Subject: Loader for steel phone case plates, ten a year

Hello,

We build insert-moulding lines for phone case makers, about ten a year. On each line somebody still feeds stamped plates by hand. We need an automatic plate mounting machine that takes the plates from stacks and sets them down, two at a time, where our own handler collects them.

The plates are stainless steel, 117.5 x 71.5 x 0.3 mm and 18 g, lightly oiled. They arrive in stacks of 1,000, 18 kg each. Allow 0.1 kg per lift for heavier plates later. We need two plates every 6 s, and three hours between refills. A doubled plate ruins the mould, so it must never reach us unnoticed.

Our handler expects both plates flat, 1,307 mm above the floor. Their centres are 238 mm apart across the long sides, and one plate is turned half a turn to the other. Each must lie within 0.3 mm of its place. To trace faults, we want to choose from the control which stack feeds which mould cavity.

The machine stands inside our fence, in oil mist, and is rolled aside for mould changes. Please stay within 1.3 m wide, 0.85 m deep and 1.85 m high with its doors closed, and within 200 kg without plates. It gets single-phase 230 V, 450 W at most, and shop air at 5 bar. It must stop with our line's stop circuit without dropping plates or stacks. With a cabinet door open, no live part may be within a finger's reach.

Our customers' fitters must be able to repair it with parts from ordinary suppliers. We aim for a build cost of 15,000 euros at ten a year. How you make it, and with whom, is up to you.

Regards,
Head of line engineering

## Design

**What the line asks for**

Three hours at 6 s is 1,800 pairs, or 3,600 plates, so I need four stacks of 1,000. Four stacks give 4,000 / 2 x 6 s = 3.3 h. A full stack is 300 mm high, and a pair weighs 36 kg. That pair sizes the lifts; the 0.1 kg at the head sizes very little.

**1. Bring the stack up to the head.** The head could reach down into a standing stack, but near the bottom that adds 300 mm each way. At the head's 300 mm/s this is 2 s more, and takes the motions from 4.8 to 6.8 s, over the 6 s allowed. So each stack rises until its top plate is at one fixed height, and the head needs only 30 mm. Raised, it carries plates 20 mm above the magazine tops.

**2. Two magazines of two stacks.** Four stacks in one row would add two stations at 258 mm and bring the width to about 1.65 m. Two-by-two fits. The stacks of each pair stand 238 mm apart, like the handler's places, so one stroke takes both plates. One fork lifts both stacks.

**3. One overhead axis and a cantilever arm.** A second rail at the front would carry the head better, but it adds a rail to align and two columns on the loading side. I put one 800 mm belt module on two welded steel columns at the rear. The head hangs 304 mm in front of the rail on a 50 x 12 mm aluminium arm. With about 1.8 kg on it, the arm's full section bends 18 x 266³ / (3 x 69,000 x 7,200) = 0.2 mm. Twist adds about as much again. The cups' spring travel absorbs both.

**4. Part oiled plates.** Stainless plates rule out magnets, so each plate gets two 20 mm vacuum cups. At 0.5 bar each cup pulls 16 N. One cup of each pair hangs 2 mm lower. The stack pushes the stems in by 3 and 5 mm, so on the way up one end of the plate lifts first and peels off the next. An eddy-current sensor under each nest then tells none, one and two plates apart. It looks through 2 mm of phenolic laminate, which it does not see.

**5. Swap stacks and cavities.** Stacks and nests are both laid out half a turn apart. A pneumatic rotary table turns the cup bar 180 degrees on the way, which exchanges the two plates and leaves each the right way round. At 2 s a half turn, the load may arrive at twice the mean speed, with ½ x 0.0052 x 3.14² = 0.026 J; the table's absorbers take 0.039 J.

**6. Place within 0.3 mm.** The nest recess is 120 x 74 mm, 2.5 mm larger than the plate each way, which leaves 1.25 mm on every side for it to drop in. Two small cylinders per nest then push it against the far walls with 8 N. They need 4 mm and have 5. Both nests are pushed the same way: pushed to opposite ends, the two plates would stand 2.5 mm out of line lengthways.

**7. Three belt axes from one set of parts.** A screw would hold a lift without a brake, but it needs its own nut and end bearings. I use a 15 mm wide HTD 5M belt on 24-tooth pulleys (120 mm a turn) for all three axes. They share idler, bearings and pulley bridge, which serves the price.

| Axis | Needs | Has |
|---|---|---|
| Transfer | 3 kg x 3.3 m/s² = 10 N plus friction | closed-loop stepper, 3 N m / 0.0191 m = 157 N, taken as 150 N peak and 75 N rated |
| Head | about 12 N of weight | 85 mm² x 0.5 MPa = 42 N up |
| Each lift | (36 + 4) kg x 9.81 = 392 N | gearmotor, 9.6 N m / 0.0191 m = 503 N at 20 mm/s, with brake |

- Force does not settle the transfer motor's size. It runs at 400 rpm without a reducer and costs less than a servo.
- If it overruns at 0.8 m/s, the end absorber takes 0.96 J plus 157 N x 5 mm, 1.75 J in all, of 2 J allowed. Rotor, pulleys and belt add about 0.1 J, so the moving mass must be weighed before this absorber is settled.
- The lift drivers limit torque to 10 N m, or 524 N. The lift belts are therefore polyurethane on steel cords, with a working pull of 600 N. That leaves 76 N for preload in the slack run; whether this is enough must be worked out with the belt's maker.
- The idler hangs above the load and carries both runs, about 1,050 N, or 1,200 N with that preload. Its top cap has legs screwed to the upright.
- The forks are 40 x 20 mm steel. A front stack bends one by 177 x 271³ / (3 x 210,000 x 26,667) = 0.2 mm; aluminium would give three times that.
- The overhung stacks load the lift's rail blocks with 94 N m / 0.06 m = 1.6 kN each, against 6.37 kN rated.

**8. Keep it light enough to roll.** The 1040 x 700 x 12 mm deck weighs 24 kg in aluminium and would weigh 69 kg in steel, which alone would break the 200 kg limit. Below it stands a cabinet of 40 mm aluminium profile. Four castors carry 170 / 4 = 43 kg each on average without plates, and 61 kg with full stacks. On an uneven floor the stiff frame can rock on two of them, diagonally, with 242 / 2 = 121 kg each. The castors stand 282 mm from the middle and trail by 30 mm, and the weight lies about 50 mm to the rear, so the rear right one may carry 121 x (1 + 80 / 282) = 155 kg. That is twice what common 75 kg castors take. I use low castors with solid nylon wheels, rated at 200 kg; taller than 100 mm, they would bring the plates above 1,307 mm. In work the machine stands on screwed feet, which also set the plate height.

**9. Stop without dropping anything.** The line's stop circuit enters a safety relay. The valves lose their supply at once, and check plates hold head and swivel. The drives brake; 0.2 s later their torque goes off and the lift brakes set. The ejectors stay on, so the cups keep their plates. All mains terminals are finger-safe.

**Cables and air**

- Six tubes and one sensor cable rise inside the right column, run through a drag chain and follow the arm. Free loops serve the head stroke and the half turn.
- The valves get oiled air. The ejectors get oil-free air from a port ahead of the lubricator.
- One fan blows into the cabinet through an oil mist filter outside the right rear panel, whose cassette snaps off for changing. Without the filter it would blow the mist over the mains gear, and a second fan, blowing out, would draw mist in by the gaps. At 50 m³/h the clean air leaves by the gaps, about 0.03 m² in all, at 50 / 3,600 / 0.03 = 0.5 m/s.
- At most 50 W lost in the supplies, 120 W used at 24 V and about 24 W lost in the drivers stay in the cabinet as heat, 194 W in all. The air carries off 17 W per degree, so it warms by 194 / 17 = 11 degrees.
- Panels, doors, floor, control plate and deck each have their own earth wire.

**Making, at ten machines a year**

No part justifies a mould or a casting.

- Frame: anodised profile, sawn, drilled and tapped.
- Panels, doors and covers: laser-cut and folded sheet, mostly powder coated.
- Columns: welded steel, with both end faces milled after welding so that the pair is equally high.
- Most plates and blocks: 6061, laser-cut or milled, then anodised. Forks and corner plates: laser-cut steel, zinc plated.
- Nests and stack followers: milled phenolic laminate.
- Idler pins, magazine posts and guide rods: turned steel or stainless.
- Bought: motors, rails, belts, pulleys, bearings, cylinders, rotary table, cups, sensors, controls, chain, fan, filter, castors and feet.

**Assembly and service**

1. Build the frame with its screws started in the slots; add corner plates, castors, feet and floor.
2. Fit panels, control plate and deck.
3. Build each lift on the bench, bolt it down, then fit motor, belt and fork.
4. Bolt down the columns; fit the magazine base and slide the magazines in over the forks.
5. Fit the module and tie the lift tops to it.
6. Fit table and nests, then arm, head and chain.
7. Hang the doors, test the stop circuit and teach the three stations.

Magazines are refilled in place from above. They slide out only when empty.

**Check against the brief**

Two needs are still missed: the repair of the pulleys and, after a mould change, the place within 0.3 mm. Both stay open, and the release waits for the buyer's answer on the pulleys and for the docking pins.

- Two plates in 6 s: the motions take 4.8 s from the far magazine; suction time is to be tested.
- Three hours between refills: met, 3.3 h at the line's pace.
- 0.1 kg per lift: met. Two cups pull 32 N against 1 N, and 0.1 kg more at 119 mm brings the half turn to 0.033 J of 0.039 J.
- Plates 1,307 mm high, 238 mm apart and half a turn apart: met, with seats at 874 + 433 mm and nests 2 x 119 mm apart. Pushed the same way, they also lie in line lengthways.
- Within 0.3 mm: to be tested in the nests, and missed after a mould change. Nothing in the model yet brings the machine back to its place; it needs docking pins at the line and seats for them on its frame.
- No unnoticed doubles: to be tested with oiled plates.
- Choice of stack and cavity: met, by the choice of magazine and the half turn.
- Size: met, about 1,130 x 756 x 1,645 mm of 1,300 x 850 x 1,850 mm, over air unit, hoses and chain.
- 200 kg: estimated at 170 kg; to be weighed.
- Rolled aside: met, also with full stacks. The rear right castor then carries up to 155 kg of its 200 kg.
- 230 V, 450 W: met by calculation. The supplies deliver 360 W, about 410 W from the mains. Their data sheets must confirm at least 360 / 450 = 80% efficiency.
- Air at 5 bar: met; the cylinder forces above are taken there.
- Finger safety: met at 230 V by shrouded terminals; everything else in the cabinet runs at 48 V or less. Those parts are live too, and not yet shown to be finger-safe: drivers, PLC, safety relay and terminal row must be ordered with IP20 terminals.
- Oil mist: filtered air leaves the cabinet by every gap, at about 0.5 m/s by calculation. This and the rest are to be tested.
- Repair with ordinary parts: met for motors, rails, cylinders, sensors and controls; missed for the pulleys, whose bearing seats must be bored to order. One bored spare of each of the three kinds is packed with every machine. Question to the buyer: will that do?
- Stopping with the line: to be tested.
- Cost: not costed; parts and work must be priced against the 15,000 euros before release. Shared belt parts, the stepper, stock profile and mould-free processes serve it.

Weak spots still open:

- One fork and one height sensor serve two stacks. A thickness difference of 1% over 1,000 plates is 3 mm, as much as the stack pushes in the higher cup. Both stacks must come from one lot and hold equal counts. Can the buyer ensure that? If not, each stack needs its own lift.
- The head rests over the nests, so the handler can enter only while it is away, 3.3 s at the near magazine, less the time to clear the nests. If the buyer's handler needs longer, the head must wait over the magazines.
- Covers are the belt module's only protection from oil mist. Its rubber belt must be confirmed as oil-resistant, or changed to polyurethane like the lifts'.

design.py (build123d, millimetres) builds the pieces and their assembly, and ends with product, the parts list, where each made piece names the folder of its shop programs. Its other words: bodies: what moves as one, the first standing still; joins: how the copies of a body hold; joints: a tree, each at 0 in the pose drawn; stops: copies that meet at the end of a range; loops: pins that close a linkage; couples: gears, screws, belts and cables; followers: pushed along until they touch; cables: drawn only; order: each copy with the way it comes from, and how far; show: about six seconds of the product at work; carries: the load of its use; yearly: how many are made in a year; spec: the ratings, loads, sizes and flows of such a product; drives: what moves each axis; tools: tool points with their payload. Part 1 of 5:

FILE: design.py
"""Automatic steel plate mounting machine: a gantry takes phone case plates, two at a time, from two lifted magazines and lays them in two nests."""
import math
from collections import defaultdict
from contextlib import contextmanager
from functools import cache

from build123d import *


UP, DOWN, RIGHT, LEFT, BACK, FRONT = (0, 0, 1), (0, 0, -1), (1, 0, 0), (-1, 0, 0), (0, 1, 0), (0, -1, 0)
BOTH = (-1, 1)
CUT = Mode.SUBTRACT


def grid(us, vs):
    return [(u, v) for u in us for v in vs]


def pair(u):
    return (-u, u)


def corners(u, v):
    return grid(pair(u), pair(v))


def half_turn(spots):
    """The spots, and the same again half a turn on."""
    return [*spots, *[(-u, -v) for u, v in spots]]


def shifted(spots, du, dv=0):
    return [(u + du, v + dv) for u, v in spots]


def at_x(x, spots):
    return [(x, y, z) for y, z in spots]


def at_y(y, spots):
    return [(x, y, z) for x, z in spots]


def at_z(z, spots):
    return [(x, y, z) for x, y in spots]


# ---- Screws, by thread size
PITCH = {3: 0.5, 4: 0.7, 5: 0.8, 6: 1, 8: 1.25, 16: 2}
CLEARANCE = {3: 3.4, 4: 4.5, 5: 5.5, 6: 6.6, 8: 9}
COUNTERBORE = {3: 6.5, 4: 7.5, 5: 9.5, 6: 11, 8: 18}
SUNK = {3: 3.5, 4: 4.5, 5: 5.5, 6: 6.5, 8: 4.6}
CAP_HEAD = {3: (5.5, 2.5), 4: (7, 3), 5: (8.5, 4), 6: (10, 5), 8: (13, 6)}  # head, key
BUTTON_HEAD = {3: (5.7, 2), 4: (7.6, 2.5), 5: (9.5, 3), 6: (10.5, 4), 8: (14, 5)}
NUT = {4: (7, 3.2), 5: (8, 4.7), 6: (10, 5.2), 8: (13, 4), 10: (16, 5), 16: (24, 14.8)}  # across flats, height
CLINCH = {3: (4.2, 6.3, 1.5), 4: (5.4, 7.9, 2)}  # hole, body, height
DOWEL_D, DOWEL_TIGHT, DOWEL_SLIP, BAR_EDGE = 4, 3.98, 4.03, 0.5

# ---- Cabinet
DECK_L, DECK_W, DECK_T, DECK_Z = 1040, 700, 12, 874
PROFILE, PROFILE_R, PROFILE_CORE, KEY_HOLE = 40, 3, 6.8, 7.5  # 40 x 40 profile, slot 8
SLOT_W, SLOT_LIP, SLOT_ROOM, SLOT_SHOULDER, SLOT_DEPTH = 8.2, 4.5, 20.5, 7, 12.5
PROFILE_VOID, PROFILE_VOID_PITCH = 5.5, 30
POST_L = 750
POST_KEYS, POST_THREAD, RAIL_THREAD = pair((POST_L - PROFILE) / 2), 13, 18
FRAME_TOP = DECK_Z - DECK_T
FRAME_Z = FRAME_TOP - POST_L
FRAME_MID = FRAME_Z + POST_L / 2
POST_X, POST_Y = (DECK_L - PROFILE) / 2, (DECK_W - PROFILE) / 2
LONG_L, SHORT_L, OPENING_H = DECK_L - 2 * PROFILE, DECK_W - 2 * PROFILE, POST_L - 2 * PROFILE
BAY_W = (LONG_L - PROFILE) / 2
BAY_X = (BAY_W + PROFILE) / 2
RAIL_ZS = (FRAME_Z + PROFILE / 2, FRAME_TOP - PROFILE / 2)
CORNER_L, CORNER_W, CORNER_T = 240, 110, 10  # spots on a corner plate are measured in from the frame's corner
CORNER_POST_SCREW, CORNER_RAIL_SCREWS, CORNER_FLOOR_SCREW = (PROFILE / 2, PROFILE / 2), [(225, PROFILE / 2), (PROFILE / 2, 92)], (110, 95)
FOOT_AT, FOOT_D, FOOT_H, FOOT_STEM = (60, 60), 80, 40, 135
CASTOR_AT, CASTOR_HOLES, CASTOR_H, CASTOR_TRAIL, CASTOR_T, WHEEL_D, WHEEL_W = (190, 68), corners(30.75, 25.75), 100, 30, 2.5, 75, 25
SHEET_T, SHEET_R, SHEET_RELIEF = 1.5, 1.5, 4.5
DOOR_GAP, DOOR_FLANGE, PANEL_FLANGE, PANEL_GAP = 3, 15, 30, 0.5
PANEL_SCREW_Z, SHIM, SHIM_TAIL = 250, (26, 20, 2), 3
HINGE_W, HINGE_H, HINGE_T, HINGE_Z, HINGE_HOLES = 54, 48, 6, 200, grid([PROFILE / 2], pair(15))
HANDLE_W, HANDLE_H, HANDLE_CUT, HANDLE_DEPTH, HANDLE_IN = 42, 122, (32, 110), 18, 42
CATCH_Z, CATCH_HOLES, CATCH_T = 150, pair(17), 3
FAN_S, FAN_T, FAN_BORE, FAN_HUB, FAN_HOLES, FAN_Z = 120, 38, 116, 54, corners(52.5, 52.5), 181
GUARD_T, GUARD_BAR, GUARD_PITCH, GUARD_RINGS = 1, 1.5, 7.5, 4
FILTER_S, FILTER_H, FILTER_BASE_T, FILTER_RIM, FILTER_BORE = 126, 18, 4, 1.5, 110
PORT_D = 16.5
REAR_PORTS = grid((-106, 0, 94), [-251])  # spots on a panel are seen from outside, from its middle
SERVICE_PORTS = grid([280], (68, -231))
SERVICE_STUD, REAR_STUD, DOOR_STUD_IN, FLOOR_EARTH, DECK_EARTH = (150, -230), (-50, -230), 55, (230, 200), (110, 200)  # earth points
STUD_D, STUD_L, STUD_FLANGE, TOOTHED_T, LUG_D, LUG_T, LUG_END = 5, 10, 1, 0.6, 10, 1, (0, 18, 3)
ISOLATOR_AT, ISOLATOR_S, ISOLATOR_HOLE, ISOLATOR_SCREWS = (211, -230), 56, 22.5, [(-22, 0), (22, 0)]
ISOLATOR_COLLAR, KNOB_D, KNOB_RIM, KNOB_GRIP = 23, 54, (4, 8, 3), (46, 10, 4)
AIR_AT, AIR_PITCH, AIR_OUT, AIR_SCREWS = (222, 22), 48, 33, [(0, 57), (16, 57)]
BOWL_D, BOWL_Y, BOWL_THREAD, BONNET_D, RING_Y, RING_H = 34, -24, 6, 30, 16, 15
AIR_ELBOWS, AIR_ELBOW_DROP, RING_D, RING_RIBS = pair(54), 20, 37, 12
DRY_PORT_D, DRY_PORT_L, DRY_PORT_HOLE = 11, 12, 12.5  # oil-free outlet between regulator and lubricator
EXHAUST_AT, SILENCER_D, SILENCER_L, SILENCER_NECK = (-100, 235), 19, 35, 12  # under the floor
INNER_T, FLOOR_NOTCH = 2, 42  # floor and backplate
BACKPLATE_W, BACKPLATE_H, BACKPLATE_Y, BACKPLATE_Z = 370, 660, SHORT_L / 2 - INNER_T, 447
BACKPLATE_SCREWS, BACKPLATE_EARTH = grid(pair(150), RAIL_ZS[:1]) + grid([0], (300, 635)), (150, 170)
DIN_L, DIN_W, DIN_H, DIN_ROWS, DIN_SCREWS = 340, 35, 7.5, (720, 550, 380, 220), pair(162)  # top hat rail, EN 60715
CONTROLS = {  # rail, place along it, width, height, depth
    "PLC": (0, -75, 150, 90, 83),
    "Safety relay": (0, 25, 22.5, 99, 110),
    "Lift driver A": (0, 72, 45, 90, 75),
    "Lift driver B": (0, 127, 45, 90, 75),
    "Supply 24 V": (1, -130, 40, 125, 113),
    "Supply 48 V": (1, -50, 63, 125, 113),
    "Stepper driver": (1, 90, 34, 118, 76),
    "Circuit breaker": (2, -132, 36, 85, 70),
    "Contactor": (2, -87, 45, 77, 86),
    "Second contactor": (2, -37, 45, 77, 86),
    "Terminal row": (2, 70, 156, 60, 62),
    "Valve terminal": (3, -70, 150, 80, 62),
    "Ejector A": (3, 50, 16, 80, 75),
    "Ejector B": (3, 90, 16, 80, 75),
}

# ---- Stations; from here on heights are above the deck
TABLE_X, MAGAZINE_XS, ROW_Y = -320, (12, 270), 119
PLATE_L, PLATE_W, PLATE_T = 117.5, 71.5, 0.3  # the workpiece
PICK_Z = 435  # a plate at this height just meets the higher cup
OVERTRAVEL, PEEL = 3, 2  # the stack pushes the sprung stems in; one cup of each pair hangs lower and holds its end down while the other lifts
STACK_TOP = PICK_Z + PLATE_T + OVERTRAVEL
TRANSFER_RANGE, HEAD_STROKE, LIFT_STROKE, PUSH_STROKE = (-5, 595), 30, 318, 5

# ---- Belt axes: x along the travel, z off the face that carries the rail
BELT_PITCH, BELT_W, BELT_BACK, BELT_LAND, BELT_TOOTH, BELT_Z = 5, 15, 1.2, 0.6, 1.9, 21  # HTD 5M
PULLEY_TEETH, PULLEY_FLANGE, PULLEY_W, PULLEY_HUB, PULLEY_HUB_L = 24, 40, 20, 27, 8
PULLEY_R = PULLEY_TEETH * BELT_PITCH / (2 * math.pi)
PULLEY_Z = BELT_Z - PULLEY_W / 2
RAIL_W, RAIL_H, RAIL_PITCH, RAIL_SEAT = 15, 10, 40, 5.5  # miniature profile rail 15
BLOCK_W, BLOCK_H, BLOCK_CAP = 32, 16, 7.7
BLOCK_L, BLOCK_HOLES = 58.8, corners(12.5, 12.5)  # long blocks on the lifts
SHORT_BLOCK_L, SHORT_BLOCK_HOLES = 42.1, corners(10, 12.5)  # standard blocks in the module
END_STOP, END_STOP_H, END_STOP_SCREWS_Y = (12, 24, 1), 22, pair(6)
BEARING_BORE, BEARING_D, BEARING_W, BEARING_RING, BEARING_TIGHT = 10, 22, 6, 13.8, 0.01  # 6900
PIN_FOOT, PIN_PLAY, PIN_SHOULDER, PIN_STEP, PIN_END, IDLER_SLOT = 18, 0.06, 13, 1, 2.5, 12.6
CLIP_GROOVE, CLIP_D, CLIP_T, CLIP_PLAY = 7, 14, 0.9, 0.05  # DIN 6799
BRIDGE_XS, BRIDGE_SPAN, BRIDGE_ROOF, BRIDGE_SCREWS = (-12, 15), 43, 31.5, grid((-5, 9), pair(30))
BRIDGE_LEGS, BRIDGE_DECK, BRIDGE_CROWN = (70, 31.5), (51, 35), (30, 40)  # width and height
STUB_L, STUB_HOLE, STUB_RELIEF = 16, 9.97, 1.5  # an h8 dowel
CLAMP_L, CLAMP_T, CLAMP_TOP, CLAMP_HEEL, CLAMP_SCREWS = 66, 3, 34.5, 1.8, grid((-25, 0, 25), [30.5])
GRIP_Y, GRIP_RIBS, GROOVE_W, GROOVE_DEPTH = 18.5, 12, 3.4, 2.1
COVER_R = 3

# ---- Gantry
GANTRY_Y, COLUMN_XS, COLUMN_H = 304, (-84, 412), 602
TUBE_S, TUBE_WALL, TUBE_R, TUBE_PORT, TUBE_PORT_Z = 50, 3, 6, 25, 566
FLANGE_S, FLANGE_T, FLANGE_R, FLANGE_BORE, FLANGE_HOLES = 90, 14, 5, 42, corners(36, 36)
FLANGE_STOCK = 15  # both ends of the columns are faced after welding, as a pair
RIB_W, RIB_TIP, RIB_H, RIB_T = 19, 6, 80, 12
MODULE_XS, MODULE_W, MODULE_T = (-268, 532), 90, 8
MODULE_L, MODULE_MID, MODULE_Z = MODULE_XS[1] - MODULE_XS[0], sum(MODULE_XS) / 2, COLUMN_H + MODULE_T
MODULE_DRIVE, MODULE_BELT, MODULE_RAIL = 492, 1575, (-215, 686, 23)  # the rail's start, length and first hole
MODULE_IDLER = MODULE_DRIVE - (MODULE_BELT - PULLEY_TEETH * BELT_PITCH) / 2
RAIL_DOWELS = grid((-172, 128, 428), [(RAIL_W + DOWEL_D) / 2])  # the rail is laid against them
STEPPER_S, STEPPER_L, STEPPER_FLANGE, STEPPER_PILOT, STEPPER_SHAFT, STEPPER_HOLES = 56.4, 122, 5, 38.1, 8, corners(23.57, 23.57)  # NEMA 23
STEPPER_FLUTE, STEPPER_FLUTES, STEPPER_LIP = 2, pair(15), (26, 4, 8)
SEAM = 0.5
END_T, END_SCREWS_Y, SIDE_H, SIDE_FLANGE, SIDE_SCREW_Z = 8, pair(25), 34, 19, 15
END_XS = (MODULE_XS[0] + END_T / 2, MODULE_XS[1] - END_T / 2)
LID_W, LID_T, LID_Z, LID_SCREWS_Y = 50, 3, 41, pair(10)
TENSION_L, TENSION_W, TENSION_T = 40, 32, 8
JACK_X, JACK_L, JACK_T, JACK_DROP, JACK_SCREWS_Y = -198, 12, 10, 5, pair(10)
CORE_X, CORE_L, CORE_TOP, CORE_BLOCKS = -167, 84, 35, pair(21.25)
CORE_DOWELS, EAR_DOWELS = grid(pair(32), [0]), grid([0], pair(32))
WING_XS, WING_YS, WING_ROOF, WING_TOP = (-42, -22), (-40, -24.5, -22), 29.5, 31.5  # it reaches over the belt to the shock absorbers
ABSORBER_D, ABSORBER_PITCH, ABSORBER_L, ABSORBER_NOSE, ABSORBER_Y, ABSORBER_Z = 8, 1, 34, 2, -34, 23  # M8 x 1
HOLDER, HOLDER_H, HOLDER_BACK, HOLDER_SCREWS = (24, 16, 1), 31, 20, grid(pair(7), [0])
SADDLE_W, SADDLE_T, SADDLE_SUNK, EAR_W, EAR_TOP = 76, 5, 2.5, 12, 45
GLIDE_SIZE, GLIDE_T = (40, 16, 2), 0.8
ARM_X, ARM_W, ARM_T, ARM_YS = -157, 50, 12, (-25, 343)
ARM_Z = MODULE_Z + EAR_TOP
ARM_SCREWS, ARM_WINDOW, ARM_WINDOW_YS = corners(11.5, 32), (26, 42, 6), (55, 135)
P_CLIP_Y, P_CLIP_D, P_CLIP_W, P_CLIP_T, P_CLIP_AXIS = 95, 13, 12, 1.8, (14, 9)
SENSOR_Y, MOUNT_L, MOUNT_W, MOUNT_H, MOUNT_SCREWS, SLOT_SENSOR_SCREWS = 251.5, 26, 14, 24, pair(8), pair(9.5)
SENSOR_XS = (ARM_X, ARM_X + MAGAZINE_XS[1] - TABLE_X)
FLAG_W, FLAG_H, FLAG_FOOT, FLAG_SCREWS = 20, 21, 14, grid(pair(5), [-8])
LINK_PITCH, LINK_H, LINK_W, LINK_WALL, LINK_BEND, LINK_BAR, LINK_PAD = 30, 26, 40, 2.4, 30, 17, 0.3
CHAIN_Y, CHAIN_Z, CHAIN_START, CHAIN_END, CHAIN_LINKS, CHAIN_STILL = 372, 636, 473, -127, 27, 10
CHAIN_R = LINK_PITCH / 2 / math.sin(math.radians(LINK_BEND / 2))
CHAIN_SCREWS_Y = pair(9)
TRAY_XS, TRAY_W, TRAY_H, TRAY_ARM_XS = (-175, 466), 45, 16, (-157, 353)
TRAY_Z = CHAIN_Z - LINK_H / 2 - LINK_PAD - SHEET_T
TRAY_ARM_W, TRAY_ARM_T, TRAY_ARM_YS, TRAY_ARM_SCREWS = 20, 8, (-48, -22, 20), grid([0], (-41, -30))
BRACKET_T, BRACKET_YS, BRACKET_HOLE, BRACKET_TAB, BRACKET_STEP, BRACKET_SCREWS = 3, (308, 388), 28, (30, 32), 11, grid(pair(12.5), [318])
BRACKET_H = CHAIN_Z + 2 * CHAIN_R + LINK_H / 2 + LINK_PAD - ARM_Z - ARM_T

# ---- Head; x is measured from its axis
REACH = ARM_X - TABLE_X
EXTENSION_X, EXTENSION_W, EXTENSION_T, UPSTAND_H = 26, 60, 8, 38
EXTENSION_Z = ARM_Z + ARM_T
EXTENSION_SLOTS, EXTENSION_SLOT_L, EXTENSION_SCREWS, EXTENSION_WINDOW, EXTENSION_WINDOW_X = (-15, 0, 15), 42, corners(15, 12), (36, 36, 10), 100
UPSTAND_YS, UPSTAND_ZS = (-17, 0, 17), (17, 29)
ANGLE_W, ANGLE_T, ANGLE_H, ANGLE_TOE, ANGLE_Z, ANGLE_SLOT = 66, 8, 55, -16, 648, (34, 30)
SLIDE_W, SLIDE_T, SLIDE_L, SLIDE_BORE, SLIDE_ROD, SLIDE_GUIDE, SLIDE_GUIDES_Y = 58, 26, 59, 12, 6, 8, pair(18)
SLIDE_HOLES, SLIDE_PORTS, SLIDE_GROOVES, SLIDE_PLATE, SLIDE_PLATE_HOLES = corners(9, 25), (-10, -48), pair(8), (22, 56, 8), corners(7, 24)
SLIDE_SWITCHES = list(zip(SLIDE_GROOVES, (-15, -45)))
SLIDE_FLUTE, SLIDE_FLUTES, ROD_CLAMP, ROD_CLAMP_H = 3, pair(19), (16, 26, 1), 22
ADAPTER_L, ADAPTER_W, ADAPTER_T, ADAPTER_Z = 72, 40, 8, 538
ROTARY_L, ROTARY_W, ROTARY_H, ROTARY_TABLE, ROTARY_TABLE_H, ROTARY_BORE = 92, 50, 34, 45, 13, 5
ROTARY_SCREWS, ROTARY_SEAT, ROTARY_TABLE_HOLES, ROTARY_PORTS, ROTARY_GROOVES = grid([0], pair(30)), 28, corners(11.3, 11.3), pair(12), (-11, -23)
ROTARY_SWITCHES = list(zip(pair(20), ROTARY_GROOVES))
ROTARY_COVER, ROTARY_COVER_SCREWS = 8, grid(pair(19), (-4.5, -29.5))
SWITCH_S, SWITCH_L = 4, 18
ELBOW_H, ELBOW_REACH = 12, 18.5
BAR_L, BAR_W, BAR_END_W, BAR_WIDE_L, BAR_T, BAR_SLOT = 300, 45, 30, 196, 5, (114, 58)
BUSH_Y, BUSH_HOLE, BUSH_BORE = -75, 12, 8.4  # grips both vacuum tubes outside the sweep of the rotary body
BAR_Z = ADAPTER_Z - ROTARY_H - ROTARY_TABLE_H - BAR_T
STRIP_L, STRIP_W, STRIP_T, STRIP_SLOT, STRIP_WEB = 122, 22, 4, 10.5, 30
STRIP_Z = BAR_Z - STRIP_T
CUP_X, CUP_D, CUP_H, STEM_PORT = 47, 20, 11, (16, -30)
STEM_ZS, STEM_STROKE, PLUNGER_DS, PLUNGER_TOP = (-11, 19), 10, (8, 6), 27
TEE_S, TEE_DROP, AIR_TUBE = 14, 16, 4
PORT_HEADING, CUP_LOOP = -90, 40  # each stem's port faces inward along the bar, and a loop of tube leaves its plunger free
JUNCTION_X, JUNCTION_SIZE, JUNCTION_SCREWS = 58, (24, 52, 12), pair(21)

# ---- Lifts, as belt axes: x is the height, z points to the front
LIFT_Y, UPRIGHT_W, UPRIGHT_T, UPRIGHT_TOP = 261, 76, 10, 601
LIFT_DRIVE, LIFT_IDLER, LIFT_RAIL = 39, 554, (74, 438, 8)
UPRIGHT_SPARE_HOLES = (400, 414, 428)
LIFT_BASE_W, LIFT_BASE_YS, LIFT_BASE_T, LIFT_BASE_SCREWS, LIFT_BASE_DOWELS = 100, (-34, 86), 8, grid(pair(32), (54, 74)), grid([0], (54, 74))
GUSSET_YS, GUSSET_H, GUSSET_KNEE, GUSSET_T, GUSSET_SCREWS, GUSSET_FEET = (-23, 38), 205, 105, 10, (75, 110, 145, 180), (-12, 27)
GEAR_S, GEAR_L, GEAR_OFFSET, GEAR_PILOT, GEAR_SHAFT, GEAR_HOLES = 70, 42, 15, 28, 12, corners(29, 29)  # 70 mm gearmotor frame
MOTOR_FLANGE, MOTOR_D, MOTOR_L, MOTOR_CAP = 8, 69, 77, 6
KEY_S, KEY_L, KEY_SEAT, KEY_Z = 4, 16, 3.5, 12  # DIN 6885
LIFT_COVER_H, LIFT_COVER_FLANGE, LIFT_TOP, LIFT_COVER_SCREW_Y, CAP_SCREWS_Y = 37, 20.5, 600, 25, pair(14)
CAP_XS = (LIFT_BASE_T + END_T / 2, LIFT_TOP - END_T / 2)
COVER_PLAY = 0.5  # on each face of a coated cover, to the caps and to the gussets
LIFT_COVER_W = UPRIGHT_W - 2 * COVER_PLAY
CAP_W, CAP_H = LIFT_COVER_W - 2 * (SHEET_T + COVER_PLAY), LIFT_COVER_H - SHEET_T
CAP_LEG_X, CAP_LEG_Y, CAP_LEG_T, CAP_LEG_SCREWS = -36, 22, 12, grid((-28, -10), pair(29))
DRAW_L, DRAW_W, DRAW_T, DRAW_Z, DRAW_SCREWS_Y = 50, 22, 6, 18, pair(12.5)
YOKE_XS, YOKE_W, YOKE_T, YOKE_H = (-15, 24, 34), 36, 8, 25
TIE_W, TIE_D, TIE_H, TIE_GAP, TIE_SCREWS_Y, TIE_SCREW_X, TIE_SCREW_Z = 56, 26, 49, (16, 13), pair(18), 566, 11
TIE_HOLE, TIE_SEAT = 7, (13, 6.5)  # the block is set to the height of the welded columns
SLIDER_X, SLIDER_L, SLIDER_BLOCKS, SLIDER_FOOT, NECK_W, NECK_TOP = 134, 122, pair(30), 34.5, 18, 54
KNEE_XS, KNEE_T, KNEE_REACH, KNEE_SCREWS = (41, 65, 123), 20, 55, grid((95, 114), [0])
FORK_L, FORK_W, FORK_T, FORK_SCREWS = 347, 40, 20, grid(pair(10), (-9, -27))
PROXIMITY_XS, PROXIMITY_YS, PROXIMITY_W, PROXIMITY_H, PROXIMITY_SCREWS = (104, 504), (-48.5, -14.5), 17, 10, pair(5)
DOGS = grid((PROXIMITY_XS[0], PROXIMITY_XS[1] - LIFT_STROKE), [LIFT_COVER_H + PROXIMITY_H / 2])  # steel heads that the switches see
BEAM_Y = -17.5  # the stack sensor looks through the gap in the magazine's top at the edge of the rear stack
SWITCH_XS = (*PROXIMITY_XS, STACK_TOP)
LEAD_CLIP_Y, LEAD_CLIP_ZS, LEAD_CLIP_H = -27, (230, 350), 4.5

# ---- Magazines
BED_X, BED_L, BED_YS, BED_T, BED_SCREWS = sum(MAGAZINE_XS) / 2, 502, (-195, 221), 12, grid(pair(227), [205])
MAGAZINE_W, MAGAZINE_L = 195, 365
GUIDE_W, MIDDLE_GUIDE_W, GUIDE_END, GUIDE_LEAD, GUIDE_SCREWS_Y = 24, 62, 170, 40, (-80, 50, 115)
GUIDE_X = (BED_L - GUIDE_W) / 2
LIP_W, LIP_T, LIP_PLAY = 5, 3.5, 0.5  # the middle guide holds both magazines down
KEEPER_XS, KEEPER_W, KEEPER_T, KEEPER_Y, KEEPER_BRIDGE, KEEPER_RELIEF = (-12, 20), 20, 8, -12, (-8, 14), 0.5
STOP_L, STOP_W, STOP_SCREWS = 130, 16, pair(54)
STOP_Y = (MAGAZINE_L + STOP_W) / 2
STOP_KEY, KEY_NOTCH = (20, 20, 4), (30, 22, 4)  # a magazine seats only the right way round
STRAP_XS, STRAP_W, STRAP_T, STRAP_SLOT, STRAP_JACK = (-23, 28), 14, 8, (7, 30), -15
BED_STRAP_X, BED_STRAP_Y, BED_SPARE_YS = 265, 150, (-220, -32, 58)
BED_STRAPS = [(-BED_STRAP_X, -BED_STRAP_Y), *grid([BED_STRAP_X], pair(BED_STRAP_Y))]
BOTTOM_T, BOTTOM_WINDOW, BOTTOM_WINDOW_Y, BOTTOM_NOTCH, BOTTOM_NOTCH_X = 8, (138, 68, 10), 129, (24, 28, 6), 60
FLOOR_Z, FLOOR_T, FLOOR_SLOT, FLOOR_BRIDGE = 85, 10, 56, 13
TOP_Z, TOP_T, TOP_WINDOW = 433, 10, (100, 40, 4)
TOP_OPENING, TOP_CORNER_D, TOP_CORNERS, TOP_ROD_HOLE = (121, 75), 14, corners(55.5, 37), 8.5
TOP_END_RELIEF, TOP_END_SHIFT, TOP_SIDE_RELIEF = (142, 34, 6), 5, (40, 146, 6)
PILLAR_D, PILLAR_L, PILLARS = 12, TOP_Z - BED_T - BOTTOM_T, grid(pair(81), (-165, 0, 165))
SPACER_D, SPACER_L, SPACERS = 10, FLOOR_Z - BED_T - BOTTOM_T, corners(50, 67)
COLLAR_D, COLLAR_T = 22, 12  # DIN 705
ROD_D, ROD_SEAT, ROD_L, ROD_LEAD, END_RODS, SIDE_RODS = 8, 2, 350, 1, corners(63, 25.5), corners(40, 40)
RODS = [spot for y in pair(ROW_Y) for spot in shifted(END_RODS + SIDE_RODS, 0, y)]
FOLLOWER_L, FOLLOWER_W, FOLLOWER_T, FOLLOWER_NOTCH, FOLLOWER_SLOT, FOLLOWER_SLOT_Y = 132, 80, 6, 8.6, (66, 6), 31
TILT, TILT_L, TILT_W, TILT_T, TILT_SLOT, TILT_SCREWS = 12, 116, 62, 4, (80, 6.6), grid(pair(12), [0])
TILT_SLOT_Y = 23
WEDGE_L, WEDGE_W, WEDGE_H, WEDGE_SCREWS = 40, 26, 20, grid([0], pair(8))
REST_XS, REST_NECK, REST_WINDOW, LAND_CUT = (30, 46), 8, (22, 30, 2), 1.5  # the stack lies on the wedge's rest and on a level land of the tilt plate
STACK_Z = FOLLOWER_T + WEDGE_H + TILT_L / 2 * math.sin(math.radians(TILT)) + TILT_T * math.cos(math.radians(TILT)) - LAND_CUT

# ---- Table
TABLE_W, TABLE_L, TABLE_T, TABLE_SCREWS, TABLE_DOWELS = 176, 350, 8, corners(34, 34), [(0, 0)]
LEG_D, LEG_L, LEG_FLATS, LEG_FLAT_L, LEGS = 20, 388, 17, 18, corners(75, 155)
TUBES_OFF, TUBES_D, CABLE_TIE_ZS, CABLE_TIE_W, CABLE_TIE_T = 14.8, 9.4, (90, 310), 3.6, 1.2
TABLE_TOP_Z = TABLE_T + LEG_L
TABLE_HOLE_X = -69
TABLE_HOLES = half_turn(grid([TABLE_HOLE_X], (-168, -140, -100, -70, -20, 20, 60, 100, 140, 168)))
FIXTURE_W, FIXTURE_L, FIXTURE_T, FIXTURE_CORNER = 120, 416, 10, 10
FIXTURE_Z = TABLE_TOP_Z + TABLE_T
FIXTURE_HOLES = half_turn(grid((-30, -15, 15, 30), (15, 35, 55, 187, 201)))
NEST_Z = FIXTURE_Z + FIXTURE_T
NEST, NEST_H, NEST_FOOT, NEST_FOOT_H, NEST_EARS, NEST_EAR_T = (142, 96, 18), 25, (92, 52, 6), 10, (60, 126, 4), 4
NEST_RECESS, NEST_DEPTH, NEST_ISLAND, NEST_GATE, NEST_DOWELS = (120, 74, 4), 8, (92, 54, 2), 36, half_turn([(36, 17)])
GAUGE, GAUGE_T, GAUGE_X, GAUGE_TOP, GAUGE_GLUE, GAUGE_LEAD_X, GAUGE_LEAD_HOLE = (30, 20, 4.5), 8, 8, 17, 0.1, 19, 10  # plate sensor under each nest
GAUGE_LEADS = half_turn([(GAUGE_LEAD_X, -ROW_Y)])
FIXTURE_STRAPS = [(TABLE_HOLE_X, 60, 53), (TABLE_HOLE_X, -70, -45), (TABLE_HOLE_X, 168, 0), (-TABLE_HOLE_X, -60, 233), (-TABLE_HOLE_X, 70, 135)]  # screw and heading
NEST_STRAPS = [(-15, 35, 90), (15, -35, 270), (-30, -187, 12), (30, 187, 192)]
PUSHERS = [(-61.5, -ROW_Y, 0), (0, -ROW_Y - 38.5, 90), (-61.5, ROW_Y, 0), (0, ROW_Y - 38.5, 90)]  # finger's face and heading
PUSHER_XS, PUSHER_W, PUSHER_H, PUSHER_PLATE, PUSHER_SCREWS, PUSHER_PORT = (10.5, 34.5), 22, 12, 5, grid([29], pair(7)), (15, 0)
THROTTLE_D, THROTTLE_H, THROTTLE_STUD, THROTTLE_HEX, THROTTLE_NEEDLE, THROTTLE_MOUTH = 7, 12, 2.5, (5.5, 2.5), (4, 3), (13, 0, 7.5)  # M3 elbow on each pusher
FINGER_T, FINGER_W, FINGER_FOOT, FINGER_H, FINGER_SLOT, FINGER_SCREWS = 3, 6, 20, 42, (14, 9, 3), grid(pair(6), [-PUSHER_H / 2])

# ---- Deck
DECK_LONG_SCREWS = [*grid((-460, -230, 0, 230, 460), [-POST_Y]), *grid((-460, -230, 0, 464), [POST_Y])]
DECK_CROSS_SCREWS = [*grid(pair(POST_X), (-270, 0, 270)), *grid([0], pair(270))]
DECK_OPENINGS = [(-176, 270, 30, 56), (129, 265, 28, 28), (437, 237, 28, 28)]  # middle and size
RISER_Y, RISER_OPENING = 295, (36, 24)  # cable ways under the columns
LINER_T = 1.5  # round the motor cables of the lifts


# ======== Features
def aim(points, way):
    """Places at the points, with z along the way."""
    return [Plane(point, z_dir=way).location for point in points]


def block(xs, ys, zs, mode=Mode.ADD):
    with Locations(tuple(sum(span) / 2 for span in (xs, ys, zs))):
        Box(*(abs(b - a) for a, b in (xs, ys, zs)), mode=mode)


def boss(d, points, way, height):
    with Locations(*aim(points, way)):
        Cylinder(d / 2, height, align=(Align.CENTER, Align.CENTER, Align.MIN))


def bore(d, points, way, depth):
    """Holes into the face that looks along the way."""
    with Locations(*aim(points, way)):
        Cylinder(d / 2, depth, align=(Align.CENTER, Align.CENTER, Align.MAX), mode=CUT)


def tapped(m, points, way, depth, blind=False):
    bore(m, points, way, depth)
    if blind:
        bore(round(m - PITCH[m] + 0.01, 1), points, way, depth + 3 * PITCH[m])


def cleared(m, points, way, depth):
    bore(CLEARANCE[m], points, way, depth)


def counterbored(m, points, way, depth, sunk=None):
    cleared(m, points, way, depth)
    bore(COUNTERBORE[m], points, way, sunk or SUNK[m])


def countersunk(m, points, way, depth):
    cleared(m, points, way, depth)
    with Locations(*aim(points, way)):
        Cone(m / 2, 1.12 * m, 0.62 * m, align=(Align.CENTER, Align.CENTER, Align.MAX), mode=CUT)  # ISO 10642


def hexagon(flats, z, height, mode=Mode.ADD):
    with BuildSketch(Plane.XY.offset(z)) as outline:
        RegularPolygon(flats / 2, 6, major_radius=False)
    extrude(outline.sketch, amount=height, mode=mode)


def pad(size, z, height, spots=((0, 0),), mode=Mode.ADD):
    """A raised or sunk rectangle with round corners."""
    with BuildSketch(Plane.XY.offset(z)) as outline:
        with Locations(*spots):
            RectangleRounded(*size)
    extrude(outline.sketch, amount=height, mode=mode)


def turned(*outline):
    """A body of revolution about z from (radius, height) corners."""
    with BuildSketch(Plane.XZ) as half:
        Polygon(*outline, align=None)
    revolve(half.sketch, Axis.Z)


def folded(plane, length, thickness, radius, *middle_line):
    """Bent sheet, drawn to both sides of the plane."""
    with BuildSketch(plane) as section:
        with BuildLine():
            FilletPolyline(*middle_line, radius=radius + thickness / 2)
        trace(line_width=thickness)
    extrude(section.sketch, amount=length / 2, both=True, dir=plane.z_dir)


# ======== Standard parts
ORIGIN = [(0, 0, 0)]


@cache
def make_cap_screw(m, length):
    head, key = CAP_HEAD[m]
    with BuildPart() as screw:
        turned((0, -length), (0.4 * m, -length), (m / 2, 0.1 * m - length), (m / 2, 0), (head / 2, 0), (head / 2, 0.9 * m), (0.45 * head, m), (0, m))
        hexagon(key, m, -0.55 * m, CUT)
    return screw.part


@cache
def make_button_screw(m, length):
    head, key = BUTTON_HEAD[m]
    with BuildPart() as screw:
        with BuildSketch(Plane.XZ):
            with BuildLine():
                shank = Polyline((0.4 * m, 0.55 * m), (0, 0.55 * m), (0, -length), (0.4 * m, -length), (m / 2, 0.1 * m - length), (m / 2, 0), (head / 2, 0), (head / 2, 0.08 * m))
                RadiusArc(shank @ 0, shank @ 1, 0.6 * head)
            make_face()
        revolve(axis=Axis.Z)
        hexagon(key, 0.55 * m, -0.35 * m, CUT)
    return screw.part


@cache
def make_countersunk_screw(m, length):
    with BuildPart() as screw:
        turned((0, -length), (0.4 * m, -length), (m / 2, 0.1 * m - length), (m / 2, -0.62 * m), (1.12 * m, 0), (0, 0))
        hexagon(BUTTON_HEAD[m][1], 0, -0.45 * m, CUT)
    return screw.part


@cache
def make_set_screw(m, length):
    with BuildPart() as screw:
        turned((0, -length), (0.38 * m, -length), (m / 2, 0.12 * m - length), (m / 2, 0), (0, 0))
        hexagon(m / 2, 0, -0.6 * m, CUT)
    return screw.part


@cache
def make_nut(m):
    flats, height = NUT[m]
    with BuildPart() as nut:
        hexagon(flats, 0, height)
        Hole(m / 2)
    return nut.part


@cache
def make_washer(hole, d, thickness):
    with BuildPart() as washer:
        boss(d, ORIGIN, UP, thickness)
        Hole(hole / 2)
    return washer.part


@cache
def make_clinch_nut(m):
    hole, body, height = CLINCH[m]
    with BuildPart() as nut:
        boss(body, ORIGIN, UP, height)
        boss(hole, ORIGIN, DOWN, 0.9)
        Hole(m / 2)
    return nut.part


@cache
def make_dowel(length, d=DOWEL_D):
    r = d / 2
    with BuildPart() as dowel:
        turned((0, 0), (r - 0.4, 0), (r, 0.4), (r, length - 0.4), (r - 0.4, length), (0, length))
    return dowel.part


@cache
def make_slot_nut(m):
    """Hammer nut for slot 8; its shoulders lie on z = 0 and the slot runs along x."""
    with BuildPart() as nut:
        for length, height in ((19, -5), (7.8, 2.2)):
            with BuildSketch() as plan:
                Rectangle(7.8, length)
                fillet([v for v in plan.vertices() if v.X * v.Y > 0], 3.5)
            extrude(amount=height)
        with BuildSketch(Plane.YZ):
            Polygon((-9.5, 3), (-9.5, -2.5), (-7, -5), (7, -5), (9.5, -2.5), (9.5, 3), align=None)
        extrude(amount=4, both=True, mode=Mode.INTERSECT)
        Hole(m / 2)
    return nut.part


# ======== Cabinet
@cache
def profile_section():
    face, floor = PROFILE / 2, SLOT_ROOM / 2 - SLOT_DEPTH + SLOT_SHOULDER
    half = [(face, SLOT_W / 2), (face - SLOT_LIP, SLOT_W / 2), (face - SLOT_LIP, SLOT_ROOM / 2), (face - SLOT_SHOULDER, SLOT_ROOM / 2), (face - SLOT_DEPTH, floor)]
    with BuildSketch() as section:
        RectangleRounded(PROFILE, PROFILE, PROFILE_R)
        with PolarLocations(0, 4):
            Polygon(*half, *[(u, -v) for u, v in half[::-1]], align=None, mode=CUT)
        Circle(PROFILE_CORE / 2, mode=CUT)
        with GridLocations(PROFILE_VOID_PITCH, PROFILE_VOID_PITCH, 2, 2):
            Rectangle(PROFILE_VOID, PROFILE_VOID, mode=CUT)
    return section.sketch


def frame_member(length, key_holes=(), thread=RAIL_THREAD):
    """A length of profile about its middle, tapped at both ends; the key holes reach the screws of the members that meet it."""
    with BuildPart() as member:
        extrude(profile_section(), amount=length / 2, both=True)
        for side in BOTH:
            tapped(8, [(0, 0, side * length / 2)], (0, 0, side), thread)
        for z in key_holes:
            bore(KEY_HOLE, [(PROFILE / 2, 0, z)], RIGHT, PROFILE)
            bore(KEY_HOLE, [(0, PROFILE / 2, z)], BACK, PROFILE)
    return member.part


@cache
def make_corner_post():
    return frame_member(POST_L, POST_KEYS, POST_THREAD)


@cache
def make_long_rail():
    return frame_member(LONG_L, [0])


@cache
def make_short_rail():
    return frame_member(SHORT_L)


@cache
def make_centre_post():
    return frame_member(OPENING_H)


@cache
def make_corner_plate():
    with BuildPart() as plate:
        pad((CORNER_L, CORNER_W, 2), 0, CORNER_T, [(CORNER_L / 2, CORNER_W / 2)])
        cleared(8, at_z(CORNER_T, [CORNER_POST_SCREW]), UP, CORNER_T)
        cleared(6, at_z(CORNER_T, CORNER_RAIL_SCREWS), UP, CORNER_T)
        tapped(16, at_z(CORNER_T, [FOOT_AT]), UP, CORNER_T)
        tapped(8, at_z(CORNER_T, shifted(CASTOR_HOLES, *CASTOR_AT)), UP, CORNER_T)
        tapped(5, at_z(CORNER_T, [CORNER_FLOOR_SCREW]), UP, CORNER_T)
    return plate.part


@cache
def make_levelling_foot():
    r = FOOT_D / 2
    with BuildPart() as foot:
        turned((0, 0), (r - 2, 0), (r, 2), (r, 22), (26, FOOT_H), (13, FOOT_H), (11, FOOT_H + 6), (8, FOOT_H + 6), (8, FOOT_STEM - 1), (7, FOOT_STEM), (0, FOOT_STEM))
    return foot.part


AXLE = (CASTOR_TRAIL, WHEEL_D / 2 - CASTOR_H)


@cache
def make_castor_fork():
    with BuildPart() as fork:
        with BuildSketch(Plane.XZ):
            Polygon((-22, -11), (AXLE[0] - 10, AXLE[1] - 8), (AXLE[0] + 10, AXLE[1] - 8), (24, -11), align=None)
        extrude(amount=16 + CASTOR_T, both=True)
        block(pair(50), pair(16), (-CASTOR_H, -11 - CASTOR_T), CUT)
        boss(8, at_y(-21, [AXLE]), BACK, 42)
        boss(50, ORIGIN, DOWN, 11.5)
        pad((77, 67, 6), 0, -CASTOR_T)
        bore(8.4, at_z(0, CASTOR_HOLES), UP, CASTOR_T)
    return fork.part


@cache
def make_castor_wheel():
    with BuildPart() as wheel:
        Cylinder(WHEEL_D / 2, WHEEL_W)
        fillet(wheel.edges().filter_by(GeomType.CIRCLE), 5)
        Cylinder(9, 31.6)
        Hole(4.05)
    return wheel.part


FLOOR_SCREWS = corners(DECK_L / 2 - CORNER_FLOOR_SCREW[0], DECK_W / 2 - CORNER_FLOOR_SCREW[1])


@cache
def make_cabinet_floor():
    with BuildPart() as floor:
        with BuildSketch():
            Rectangle(LONG_L - 2, SHORT_L - 2)
            with GridLocations(LONG_L, SHORT_L, 2, 2):
                RectangleRounded(2 * FLOOR_NOTCH, 2 * FLOOR_NOTCH, 5, mode=CUT)
        extrude(amount=INNER_T)
        cleared(5, at_z(INNER_T, FLOOR_SCREWS + [FLOOR_EARTH]), UP, INNER_T)
        bore(PORT_D, at_z(INNER_T, [EXHAUST_AT]), UP, INNER_T)
    return floor.part


@cache
def make_deck():
    with BuildPart() as deck:
        with BuildSketch():
            RectangleRounded(DECK_L, DECK_W, 2)
            for x, y, width, length in DECK_OPENINGS + [(x, RISER_Y, *RISER_OPENING) for x in COLUMN_XS]:
                with Locations((x, y)):
                    RectangleRounded(width, length, 5, mode=CUT)
        extrude(amount=-DECK_T)
        counterbored(6, at_z(0, DECK_LONG_SCREWS + DECK_CROSS_SCREWS), UP, DECK_T)
        columns = [spot for x in COLUMN_XS for spot in shifted(FLANGE_HOLES, x, GANTRY_Y)]
        tapped(6, at_z(0, columns + shifted(BED_SCREWS, BED_X) + shifted(TABLE_SCREWS, TABLE_X)), UP, DECK_T)
        lifts = [spot for x in MAGAZINE_XS for spot in shifted(LIFT_BASE_SCREWS, x, LIFT_Y)]
        tapped(5, at_z(0, lifts + [DECK_EARTH] + shifted(grid(pair(BED_STRAP_X), pair(BED_STRAP_Y) + BED_SPARE_YS), BED_X)), UP, DECK_T)
        dowels = [spot for x in MAGAZINE_XS for spot in shifted(LIFT_BASE_DOWELS, x, LIFT_Y)]
        bore(DOWEL_TIGHT, at_z(0, dowels + shifted(TABLE_DOWELS, TABLE_X)), UP, DECK_T)
    return deck.part


@cache
def make_deck_grommet():
    width, length = DECK_OPENINGS[1][2:]
    with BuildPart() as grommet:
        pad((width, length, 5), 0, -DECK_T)
        for z in (0, -DECK_T - LINER_T):
            pad((width + 2 * LINER_T, length + 2 * LINER_T, 5 + LINER_T), z, LINER_T)
        pad((width - 2 * LINER_T, length - 2 * LINER_T, 5 - LINER_T), LINER_T, -DECK_T - 2 * LINER_T, mode=CUT)
    return grommet.part


def pan(width, height, flange):
    """A sheet with its outer face on z = 0 and four edges folded back."""
    middle = -SHEET_T / 2
    for plane, span, length in ((Plane.XZ, width, height), (Plane.YZ, height, width)):
        edge = (span - SHEET_T) / 2
        folded(plane, length - 2 * SHEET_RELIEF, SHEET_T, SHEET_R, (-edge, -flange), (-edge, middle), (edge, middle), (edge, -flange))


def fixed_panel(opening, ports):
    width = opening - 2 * PANEL_GAP
    pan(width, OPENING_H - 2 * PANEL_GAP, PANEL_FLANGE)
    cleared(6, at_x(width / 2, grid(pair(PANEL_SCREW_Z), [-PROFILE / 2])), RIGHT, width)
    bore(PORT_D, at_z(0, ports), UP, SHEET_T)


@cache
def make_rear_panel():
    with BuildPart() as panel:
        fixed_panel(BAY_W, REAR_PORTS)
    return panel.part


@cache
def make_fan_panel():
    with BuildPart() as panel:
        fixed_panel(BAY_W, REAR_PORTS)
        bore(FAN_BORE, [(0, FAN_Z, 0)], UP, SHEET_T)
        cleared(4, at_z(0, shifted(FAN_HOLES, 0, FAN_Z)), UP, SHEET_T)
    return panel.part


@cache
def make_service_panel():
    with BuildPart() as panel:
        fixed_panel(SHORT_L, SERVICE_PORTS)
        bore(ISOLATOR_HOLE, at_z(0, [ISOLATOR_AT]), UP, SHEET_T)
        bore(DRY_PORT_HOLE, at_z(0, [AIR_AT]), UP, SHEET_T)
        cleared(4, at_z(0, shifted(ISOLATOR_SCREWS, *ISOLATOR_AT) + shifted(AIR_SCREWS, *AIR_AT)), UP, SHEET_T)
    return panel.part


@cache
def make_panel_shim():
    """It is pushed in from inside, between a fitted panel's flange and the post."""
    with BuildPart() as shim:
        with BuildSketch():
            with Locations((SHIM_TAIL, 0)):
                RectangleRounded(*SHIM)
            with Locations((-SHIM[0] / 2, 0)):
                SlotCenterToCenter(SHIM[0], CLEARANCE[5], mode=CUT)
        extrude(amount=PANEL_GAP)
    return shim.part


def handle_x(opening):
    return opening / 2 - DOOR_GAP - HANDLE_IN


def door(opening):
    """Hinged at -x; a right-hand door is the same one upside down."""
    with BuildPart() as leaf:
        pan(opening - 2 * DOOR_GAP, OPENING_H - 2 * DOOR_GAP, DOOR_FLANGE)
        pad((*HANDLE_CUT, 2), 0, -SHEET_T, [(handle_x(opening), 0)], CUT)
        for z in pair(HINGE_Z):
            cleared(5, at_z(0, shifted(HINGE_HOLES, -opening / 2, z)), UP, SHEET_T)
    return leaf.part


@cache
def make_front_door():
    return door(BAY_W)


@cache
def make_end_door():
    return door(SHORT_L)


@cache
def make_door_handle():
    width, height = (size - 0.2 for size in HANDLE_CUT)
    with BuildPart() as handle:
        pad((HANDLE_W, HANDLE_H, 2), 0, 3)
        pad((width, height, 2), 0, -HANDLE_DEPTH)
        with BuildSketch(Plane.XZ):  # barbs behind the door's skin
            Polygon((-width / 2 - 0.6, -SHEET_T), (-width / 2, -6), (width / 2, -6), (width / 2 + 0.6, -SHEET_T), align=None)
        extrude(amount=15, both=True)
        pad((width - 3, height - 3, 2), 3, -HANDLE_DEPTH - 1.5, mode=CUT)
    return handle.part


@cache
def make_hinge_frame_leaf():
    knuckle = HINGE_H / 4
    with BuildPart() as leaf:
        pad((HINGE_W / 2 - 0.5, HINGE_H, 3), 0, HINGE_T, [(-HINGE_W / 4 - 0.25, 0)])
        boss(11, [(0, -HINGE_H / 2, HINGE_T)], BACK, HINGE_H)
        block((-5.8, 6), pair(knuckle + 0.1), (0, 2 * HINGE_T), CUT)
        boss(5, [(0, -HINGE_H / 2, HINGE_T)], BACK, HINGE_H)
        countersunk(5, [(-x, y, HINGE_T) for x, y in HINGE_HOLES], UP, HINGE_T)
    return leaf.part


@cache
def make_hinge_door_leaf():
    knuckle = HINGE_H / 4
    with BuildPart() as leaf:
        pad((HINGE_W / 2 - 5.8, HINGE_H, 3), 0, HINGE_T, [(HINGE_W / 4 + 2.9, 0)])
        block((0.5, 10), pair(knuckle), (0, HINGE_T))
        boss(11, [(0, -knuckle, HINGE_T)], BACK, 2 * knuckle)
        bore(5.1, [(0, knuckle, HINGE_T)], BACK, 2 * knuckle)
        countersunk(5, at_z(HINGE_T, HINGE_HOLES), UP, HINGE_T)
    return leaf.part


@cache
def make_magnetic_catch():
    """It sits on a post's slot, which runs along x; its poles reach the door at +y."""
    with BuildPart() as catch:
        pad((46, 12, 3), 0, CATCH_T, [(0, -1.5)])
        block(pair(11), (-7.5, 4.5), (0, 18))
        block(pair(11), (0, PROFILE / 2 - SHEET_T), (8, 18))
        cleared(5, at_z(CATCH_T, grid(CATCH_HOLES, [0])), UP, CATCH_T)
    return catch.part


@cache
def make_fan_frame():
    with BuildPart() as frame:
        for z in (0, FAN_T - 5):
            pad((FAN_S, FAN_S, 6), z, 5)
        boss(FAN_S - 1, ORIGIN, UP, FAN_T)
        boss(10, at_z(0, FAN_HOLES), UP, FAN_T)
        Hole(FAN_BORE / 2 - 0.2)
        with BuildSketch():
            Circle(FAN_HUB / 2)
            with PolarLocations(42, 4, 30):
                Rectangle(33, 5)
        extrude(amount=4.5)
        boss(8, ORIGIN, UP, 25)
        cleared(4, at_z(FAN_T, FAN_HOLES), UP, FAN_T)
    return frame.part


@cache
def make_fan_rotor():
    with BuildPart() as rotor:
        boss(FAN_HUB, [(0, 0, 5)], UP, 30)
        with Locations(*[Rot(0, 0, 72 * k) * Pos(38, 0, 20) * Rot(40, 0, 0) for k in range(5)]):
            Box(32, 36, 1.5)
        bore(8.1, ORIGIN, DOWN, 25)
    return rotor.part


@cache
def make_fan_guard():
    with BuildPart() as guard:
        with BuildSketch():
            RectangleRounded(FAN_S, FAN_S, 6)
            for ring in range(GUARD_RINGS):
                Circle(FAN_BORE / 2 - ring * GUARD_PITCH, mode=CUT)
                Circle(FAN_BORE / 2 - (ring + 1) * GUARD_PITCH + GUARD_BAR)
            with PolarLocations(0, 2, 30, 180):
                Rectangle(FAN_S, 2 * GUARD_BAR)
        extrude(amount=GUARD_T)
        cleared(4, at_z(GUARD_T, FAN_HOLES), UP, GUARD_T)
    return guard.part


@cache
def make_filter_base():
    """It lies outside the panel under the fan's screws; the cassette snaps behind its rim."""
    with BuildPart() as base:
        pad((FAN_S - 2, FAN_S - 2, 5), 0, FILTER_RIM)
        pad((FAN_S, FAN_S, 6), FILTER_RIM, FILTER_BASE_T - FILTER_RIM)
        Hole(FILTER_BORE / 2)
        cleared(4, at_z(FILTER_BASE_T, FAN_HOLES), UP, FILTER_BASE_T)
    return base.part


@cache
def make_filter_cassette():
    """Its medium is drawn solid."""
    with BuildPart() as cassette:
        pad((FILTER_S, FILTER_S, 8), 0.2, FILTER_H - 0.2)
        pad((FAN_S - 1.2, FAN_S - 1.2, 5.4), 0, FILTER_RIM, mode=CUT)
        pad((FAN_S + 0.4, FAN_S + 0.4, 6.2), FILTER_RIM - 0.1, FILTER_BASE_T - FILTER_RIM + 0.1, mode=CUT)
        bore(12, at_z(FILTER_BASE_T, FAN_HOLES), DOWN, 5)  # room for the screw heads
        pad((100, 4, 1.9), FILTER_H, -6, grid([0], range(-40, 41, 10)), CUT)
    return cassette.part


@cache
def make_isolator_plate():
    with BuildPart() as plate:
        pad((ISOLATOR_S, ISOLATOR_S, 4), 0, 9)
        boss(52, ORIGIN, UP, ISOLATOR_COLLAR)
        boss(ISOLATOR_HOLE - 0.5, ORIGIN, DOWN, SHEET_T)
        Hole(3.05)
        tapped(4, at_z(0, ISOLATOR_SCREWS), DOWN, 9)
    return plate.part

@cache
def make_isolator_knob():
    r, back, (wall, height, dish) = KNOB_D / 2, ISOLATOR_COLLAR + 0.1, KNOB_RIM
    rim = back + height
    with BuildPart() as knob:
        turned((0, -SHEET_T - 2), (5, -SHEET_T - 2), (5, -SHEET_T - 0.1), (3, -SHEET_T - 0.1), (3, back), (r, back), (r, rim), (r - wall, rim), (r - wall, rim - dish), (0, rim - dish))
        pad(KNOB_GRIP, back, 19)
    return knob.part


@cache
def make_isolator_switch():
    with BuildPart() as switch:
        pad((54, 30, 3), 0, 3)
        pad((34, 60, 2), 0, 58)
        bore(12, ORIGIN, DOWN, 6)
        cleared(4, at_z(3, ISOLATOR_SCREWS), UP, 3)
        bore(6, at_z(58, grid((-10, 0, 10), pair(22))), UP, 5)
    return switch.part


BOWLS = at_y(BOWL_Y, grid(pair(AIR_PITCH / 2), [AIR_OUT]))


@cache
def make_air_unit():
    """Filter-regulator at -x and lubricator at +x on one bracket; y is up, z out from the panel."""
    left, right = pair(AIR_PITCH / 2)
    with BuildPart() as unit:
        with BuildSketch():
            Polygon((-12, -14), (16, -14), (16, 50), (23, 50), (23, 64), (-7, 64), (-7, 50), (0, 50), (-12, 14), align=None)
        extrude(amount=3)
        cleared(4, at_z(3, AIR_SCREWS), UP, 3)
        block(pair(5), pair(14), (0, AIR_OUT + 17))
        boss(DRY_PORT_D, ORIGIN, DOWN, DRY_PORT_L)
        bore(6, [(0, 0, -DRY_PORT_L)], DOWN, DRY_PORT_L)
        with BuildSketch(Plane.XZ):
            with Locations((left, AIR_OUT), (right, AIR_OUT)):
                RectangleRounded(40, 40, 9)
        extrude(amount=16, both=True)
        boss(39, BOWLS, BACK, 8)
        bore(BOWL_D, BOWLS, FRONT, BOWL_THREAD)
        boss(BONNET_D, [(left, RING_Y, AIR_OUT)], BACK, 45)
        boss(26, [(left, 16, AIR_OUT)], BACK, 49)
        boss(26, [(right, 16, AIR_OUT)], BACK, 10)
        boss(12, [(right, 16, AIR_OUT)], BACK, 24)
        boss(14, [(AIR_ELBOWS[0], 0, AIR_OUT)], RIGHT, 2 * AIR_ELBOWS[1])  # G1/4 ports with push-in elbows
        mouths = at_y(-AIR_ELBOW_DROP, grid(AIR_ELBOWS, [AIR_OUT]))
        boss(15, mouths, BACK, AIR_ELBOW_DROP + 8)
        bore(6, mouths, FRONT, 15)
        boss(8, [(right + 11, 16, AIR_OUT - 11)], BACK, 14)  # filler plug
        boss(14, [(left, 0, AIR_OUT)], UP, 25)
        boss(42, [(left, 0, AIR_OUT + 23)], UP, 22)
        bore(36, [(left, 0, AIR_OUT + 45)], UP, 2)
    return unit.part


@cache
def make_air_bowl():
    with BuildPart() as bowl:
        turned((BOWL_D / 2, BOWL_THREAD), (15, BOWL_THREAD), (15, -41), (10, -49), (0, -51), (0, -62), (3, -62), (5, -53), (12, -50), (BOWL_D / 2, -42))
    return bowl.part


@cache
def make_regulator_ring():
    with BuildPart() as ring:
        boss(RING_D, ORIGIN, UP, RING_H)
        Hole(BONNET_D / 2)
        with PolarLocations(RING_D / 2, RING_RIBS):
            Box(2, 3, 2 * RING_H, mode=CUT)
    return ring.part


@cache
def make_gauge_dial():
    with BuildPart() as dial:
        boss(36, ORIGIN, UP, 1)
        with Locations((0, 0, 1)):
            with PolarLocations(14.5, 11, -45, 297):
                Box(4, 0.8, 0.6, mode=CUT)
        block(pair(0.8), (-4, 13), (1, 1.8))
    return dial.part


@cache
def make_cable_gland():
    with BuildPart() as gland:
        turned((0, -7), (8, -7), (8, 0), (9.5, 0), (9.5, 18), (6.5, 23), (0, 23))
        hexagon(20, 0, 5)
        Hole(4.1)
    return gland.part


@cache
def make_gland_nut():
    with BuildPart() as nut:
        hexagon(20, 0, 4)
        Hole(8)
    return nut.part


@cache
def make_exhaust_silencer():
    with BuildPart() as silencer:
        boss(16, ORIGIN, UP, SILENCER_NECK)
        boss(SILENCER_D, ORIGIN, DOWN, SILENCER_L)
        hexagon(20, 0, -5)
        bore(8, [(0, 0, SILENCER_NECK)], UP, SILENCER_L)
    return silencer.part


@cache
def make_grommet(hole, way, wall):
    r = hole / 2
    with BuildPart() as grommet:
        turned((way / 2, 1.5), (r + 2, 1.5), (r + 2, 0), (r, 0), (r, -wall), (r + 1, -wall), (r, -wall - 1.5), (way / 2, -wall - 1.5))
    return grommet.part


@cache
def make_earth_stud():
    with BuildPart() as stud:
        turned((0, 0), (LUG_D / 2, 0), (LUG_D / 2, STUD_FLANGE), (STUD_D / 2, STUD_FLANGE), (STUD_D / 2, STUD_L - 0.6), (STUD_D / 2 - 0.6, STUD_L), (0, STUD_L))
    return stud.part


@cache
def make_backplate():
    with BuildPart() as plate:
        pad((BACKPLATE_W, BACKPLATE_H, 5), 0, -INNER_T)
        cleared(5, at_z(0, shifted(BACKPLATE_SCREWS + [BACKPLATE_EARTH], 0, -BACKPLATE_Z)), UP, INNER_T)
        bore(CLINCH[4][0], at_z(0, shifted(grid(DIN_SCREWS, DIN_ROWS), 0, -BACKPLATE_Z)), UP, INNER_T)
    return plate.part


@cache
def make_din_rail():
    with BuildPart() as rail:
        block(pair(DIN_L / 2), pair(13.5), (0, DIN_H))
        block(pair(DIN_L / 2), pair(DIN_W / 2), (DIN_H - 1, DIN_H))
        block(pair(DIN_L / 2), pair(12.5), (1, DIN_H), CUT)
        cleared(4, at_z(1, grid(DIN_SCREWS, [0])), UP, 1)
    return rail.part


@cache
def make_earth_lug():
    with BuildPart() as lug:
        boss(LUG_D, ORIGIN, UP, LUG_T)
        block(pair(2.5), (0, LUG_END[1]), (0, LUG_T))
        block(pair(2.5), (9, LUG_END[1]), (0, 5))
        Hole(2.65)
    return lug.part


@cache
def make_control(name):
    """A unit that clips on the top hat rail, with a row of terminals along its upper and lower edge."""
    width, height, depth = CONTROLS[name][2:]
    with BuildPart() as unit:
        block(pair(width / 2), pair(height / 2), (-4, depth - 14))
        block(pair(width / 2), pair(height / 2 - 14), (0, depth))
        with BuildSketch(Plane.YZ):  # two latches with barbs behind the rail's edges
            latch = [(DIN_W / 2 + u, z) for u, z in ((0.3, -4), (-0.6, -1), (0, -1), (0, 16), (-1, 16), (-1, 0))]
            Polygon(*latch, *[(-u, z) for u, z in latch[::-1]], align=None)
            with Locations(*grid(pair(DIN_W / 2 + 2), [6])):
                Rectangle(1, 20)
        extrude(amount=width / 2, both=True, mode=CUT)
        with Locations((0, 0, depth - 14)):
            with GridLocations(8, height - 14, int(width // 8), 2):
                Box(5, 5, 8, mode=CUT)
    return unit.part


# ======== Belt axes
def rail_holes(start, length, first):
    return [(start + x, 0) for x in range(first, length, RAIL_PITCH)]
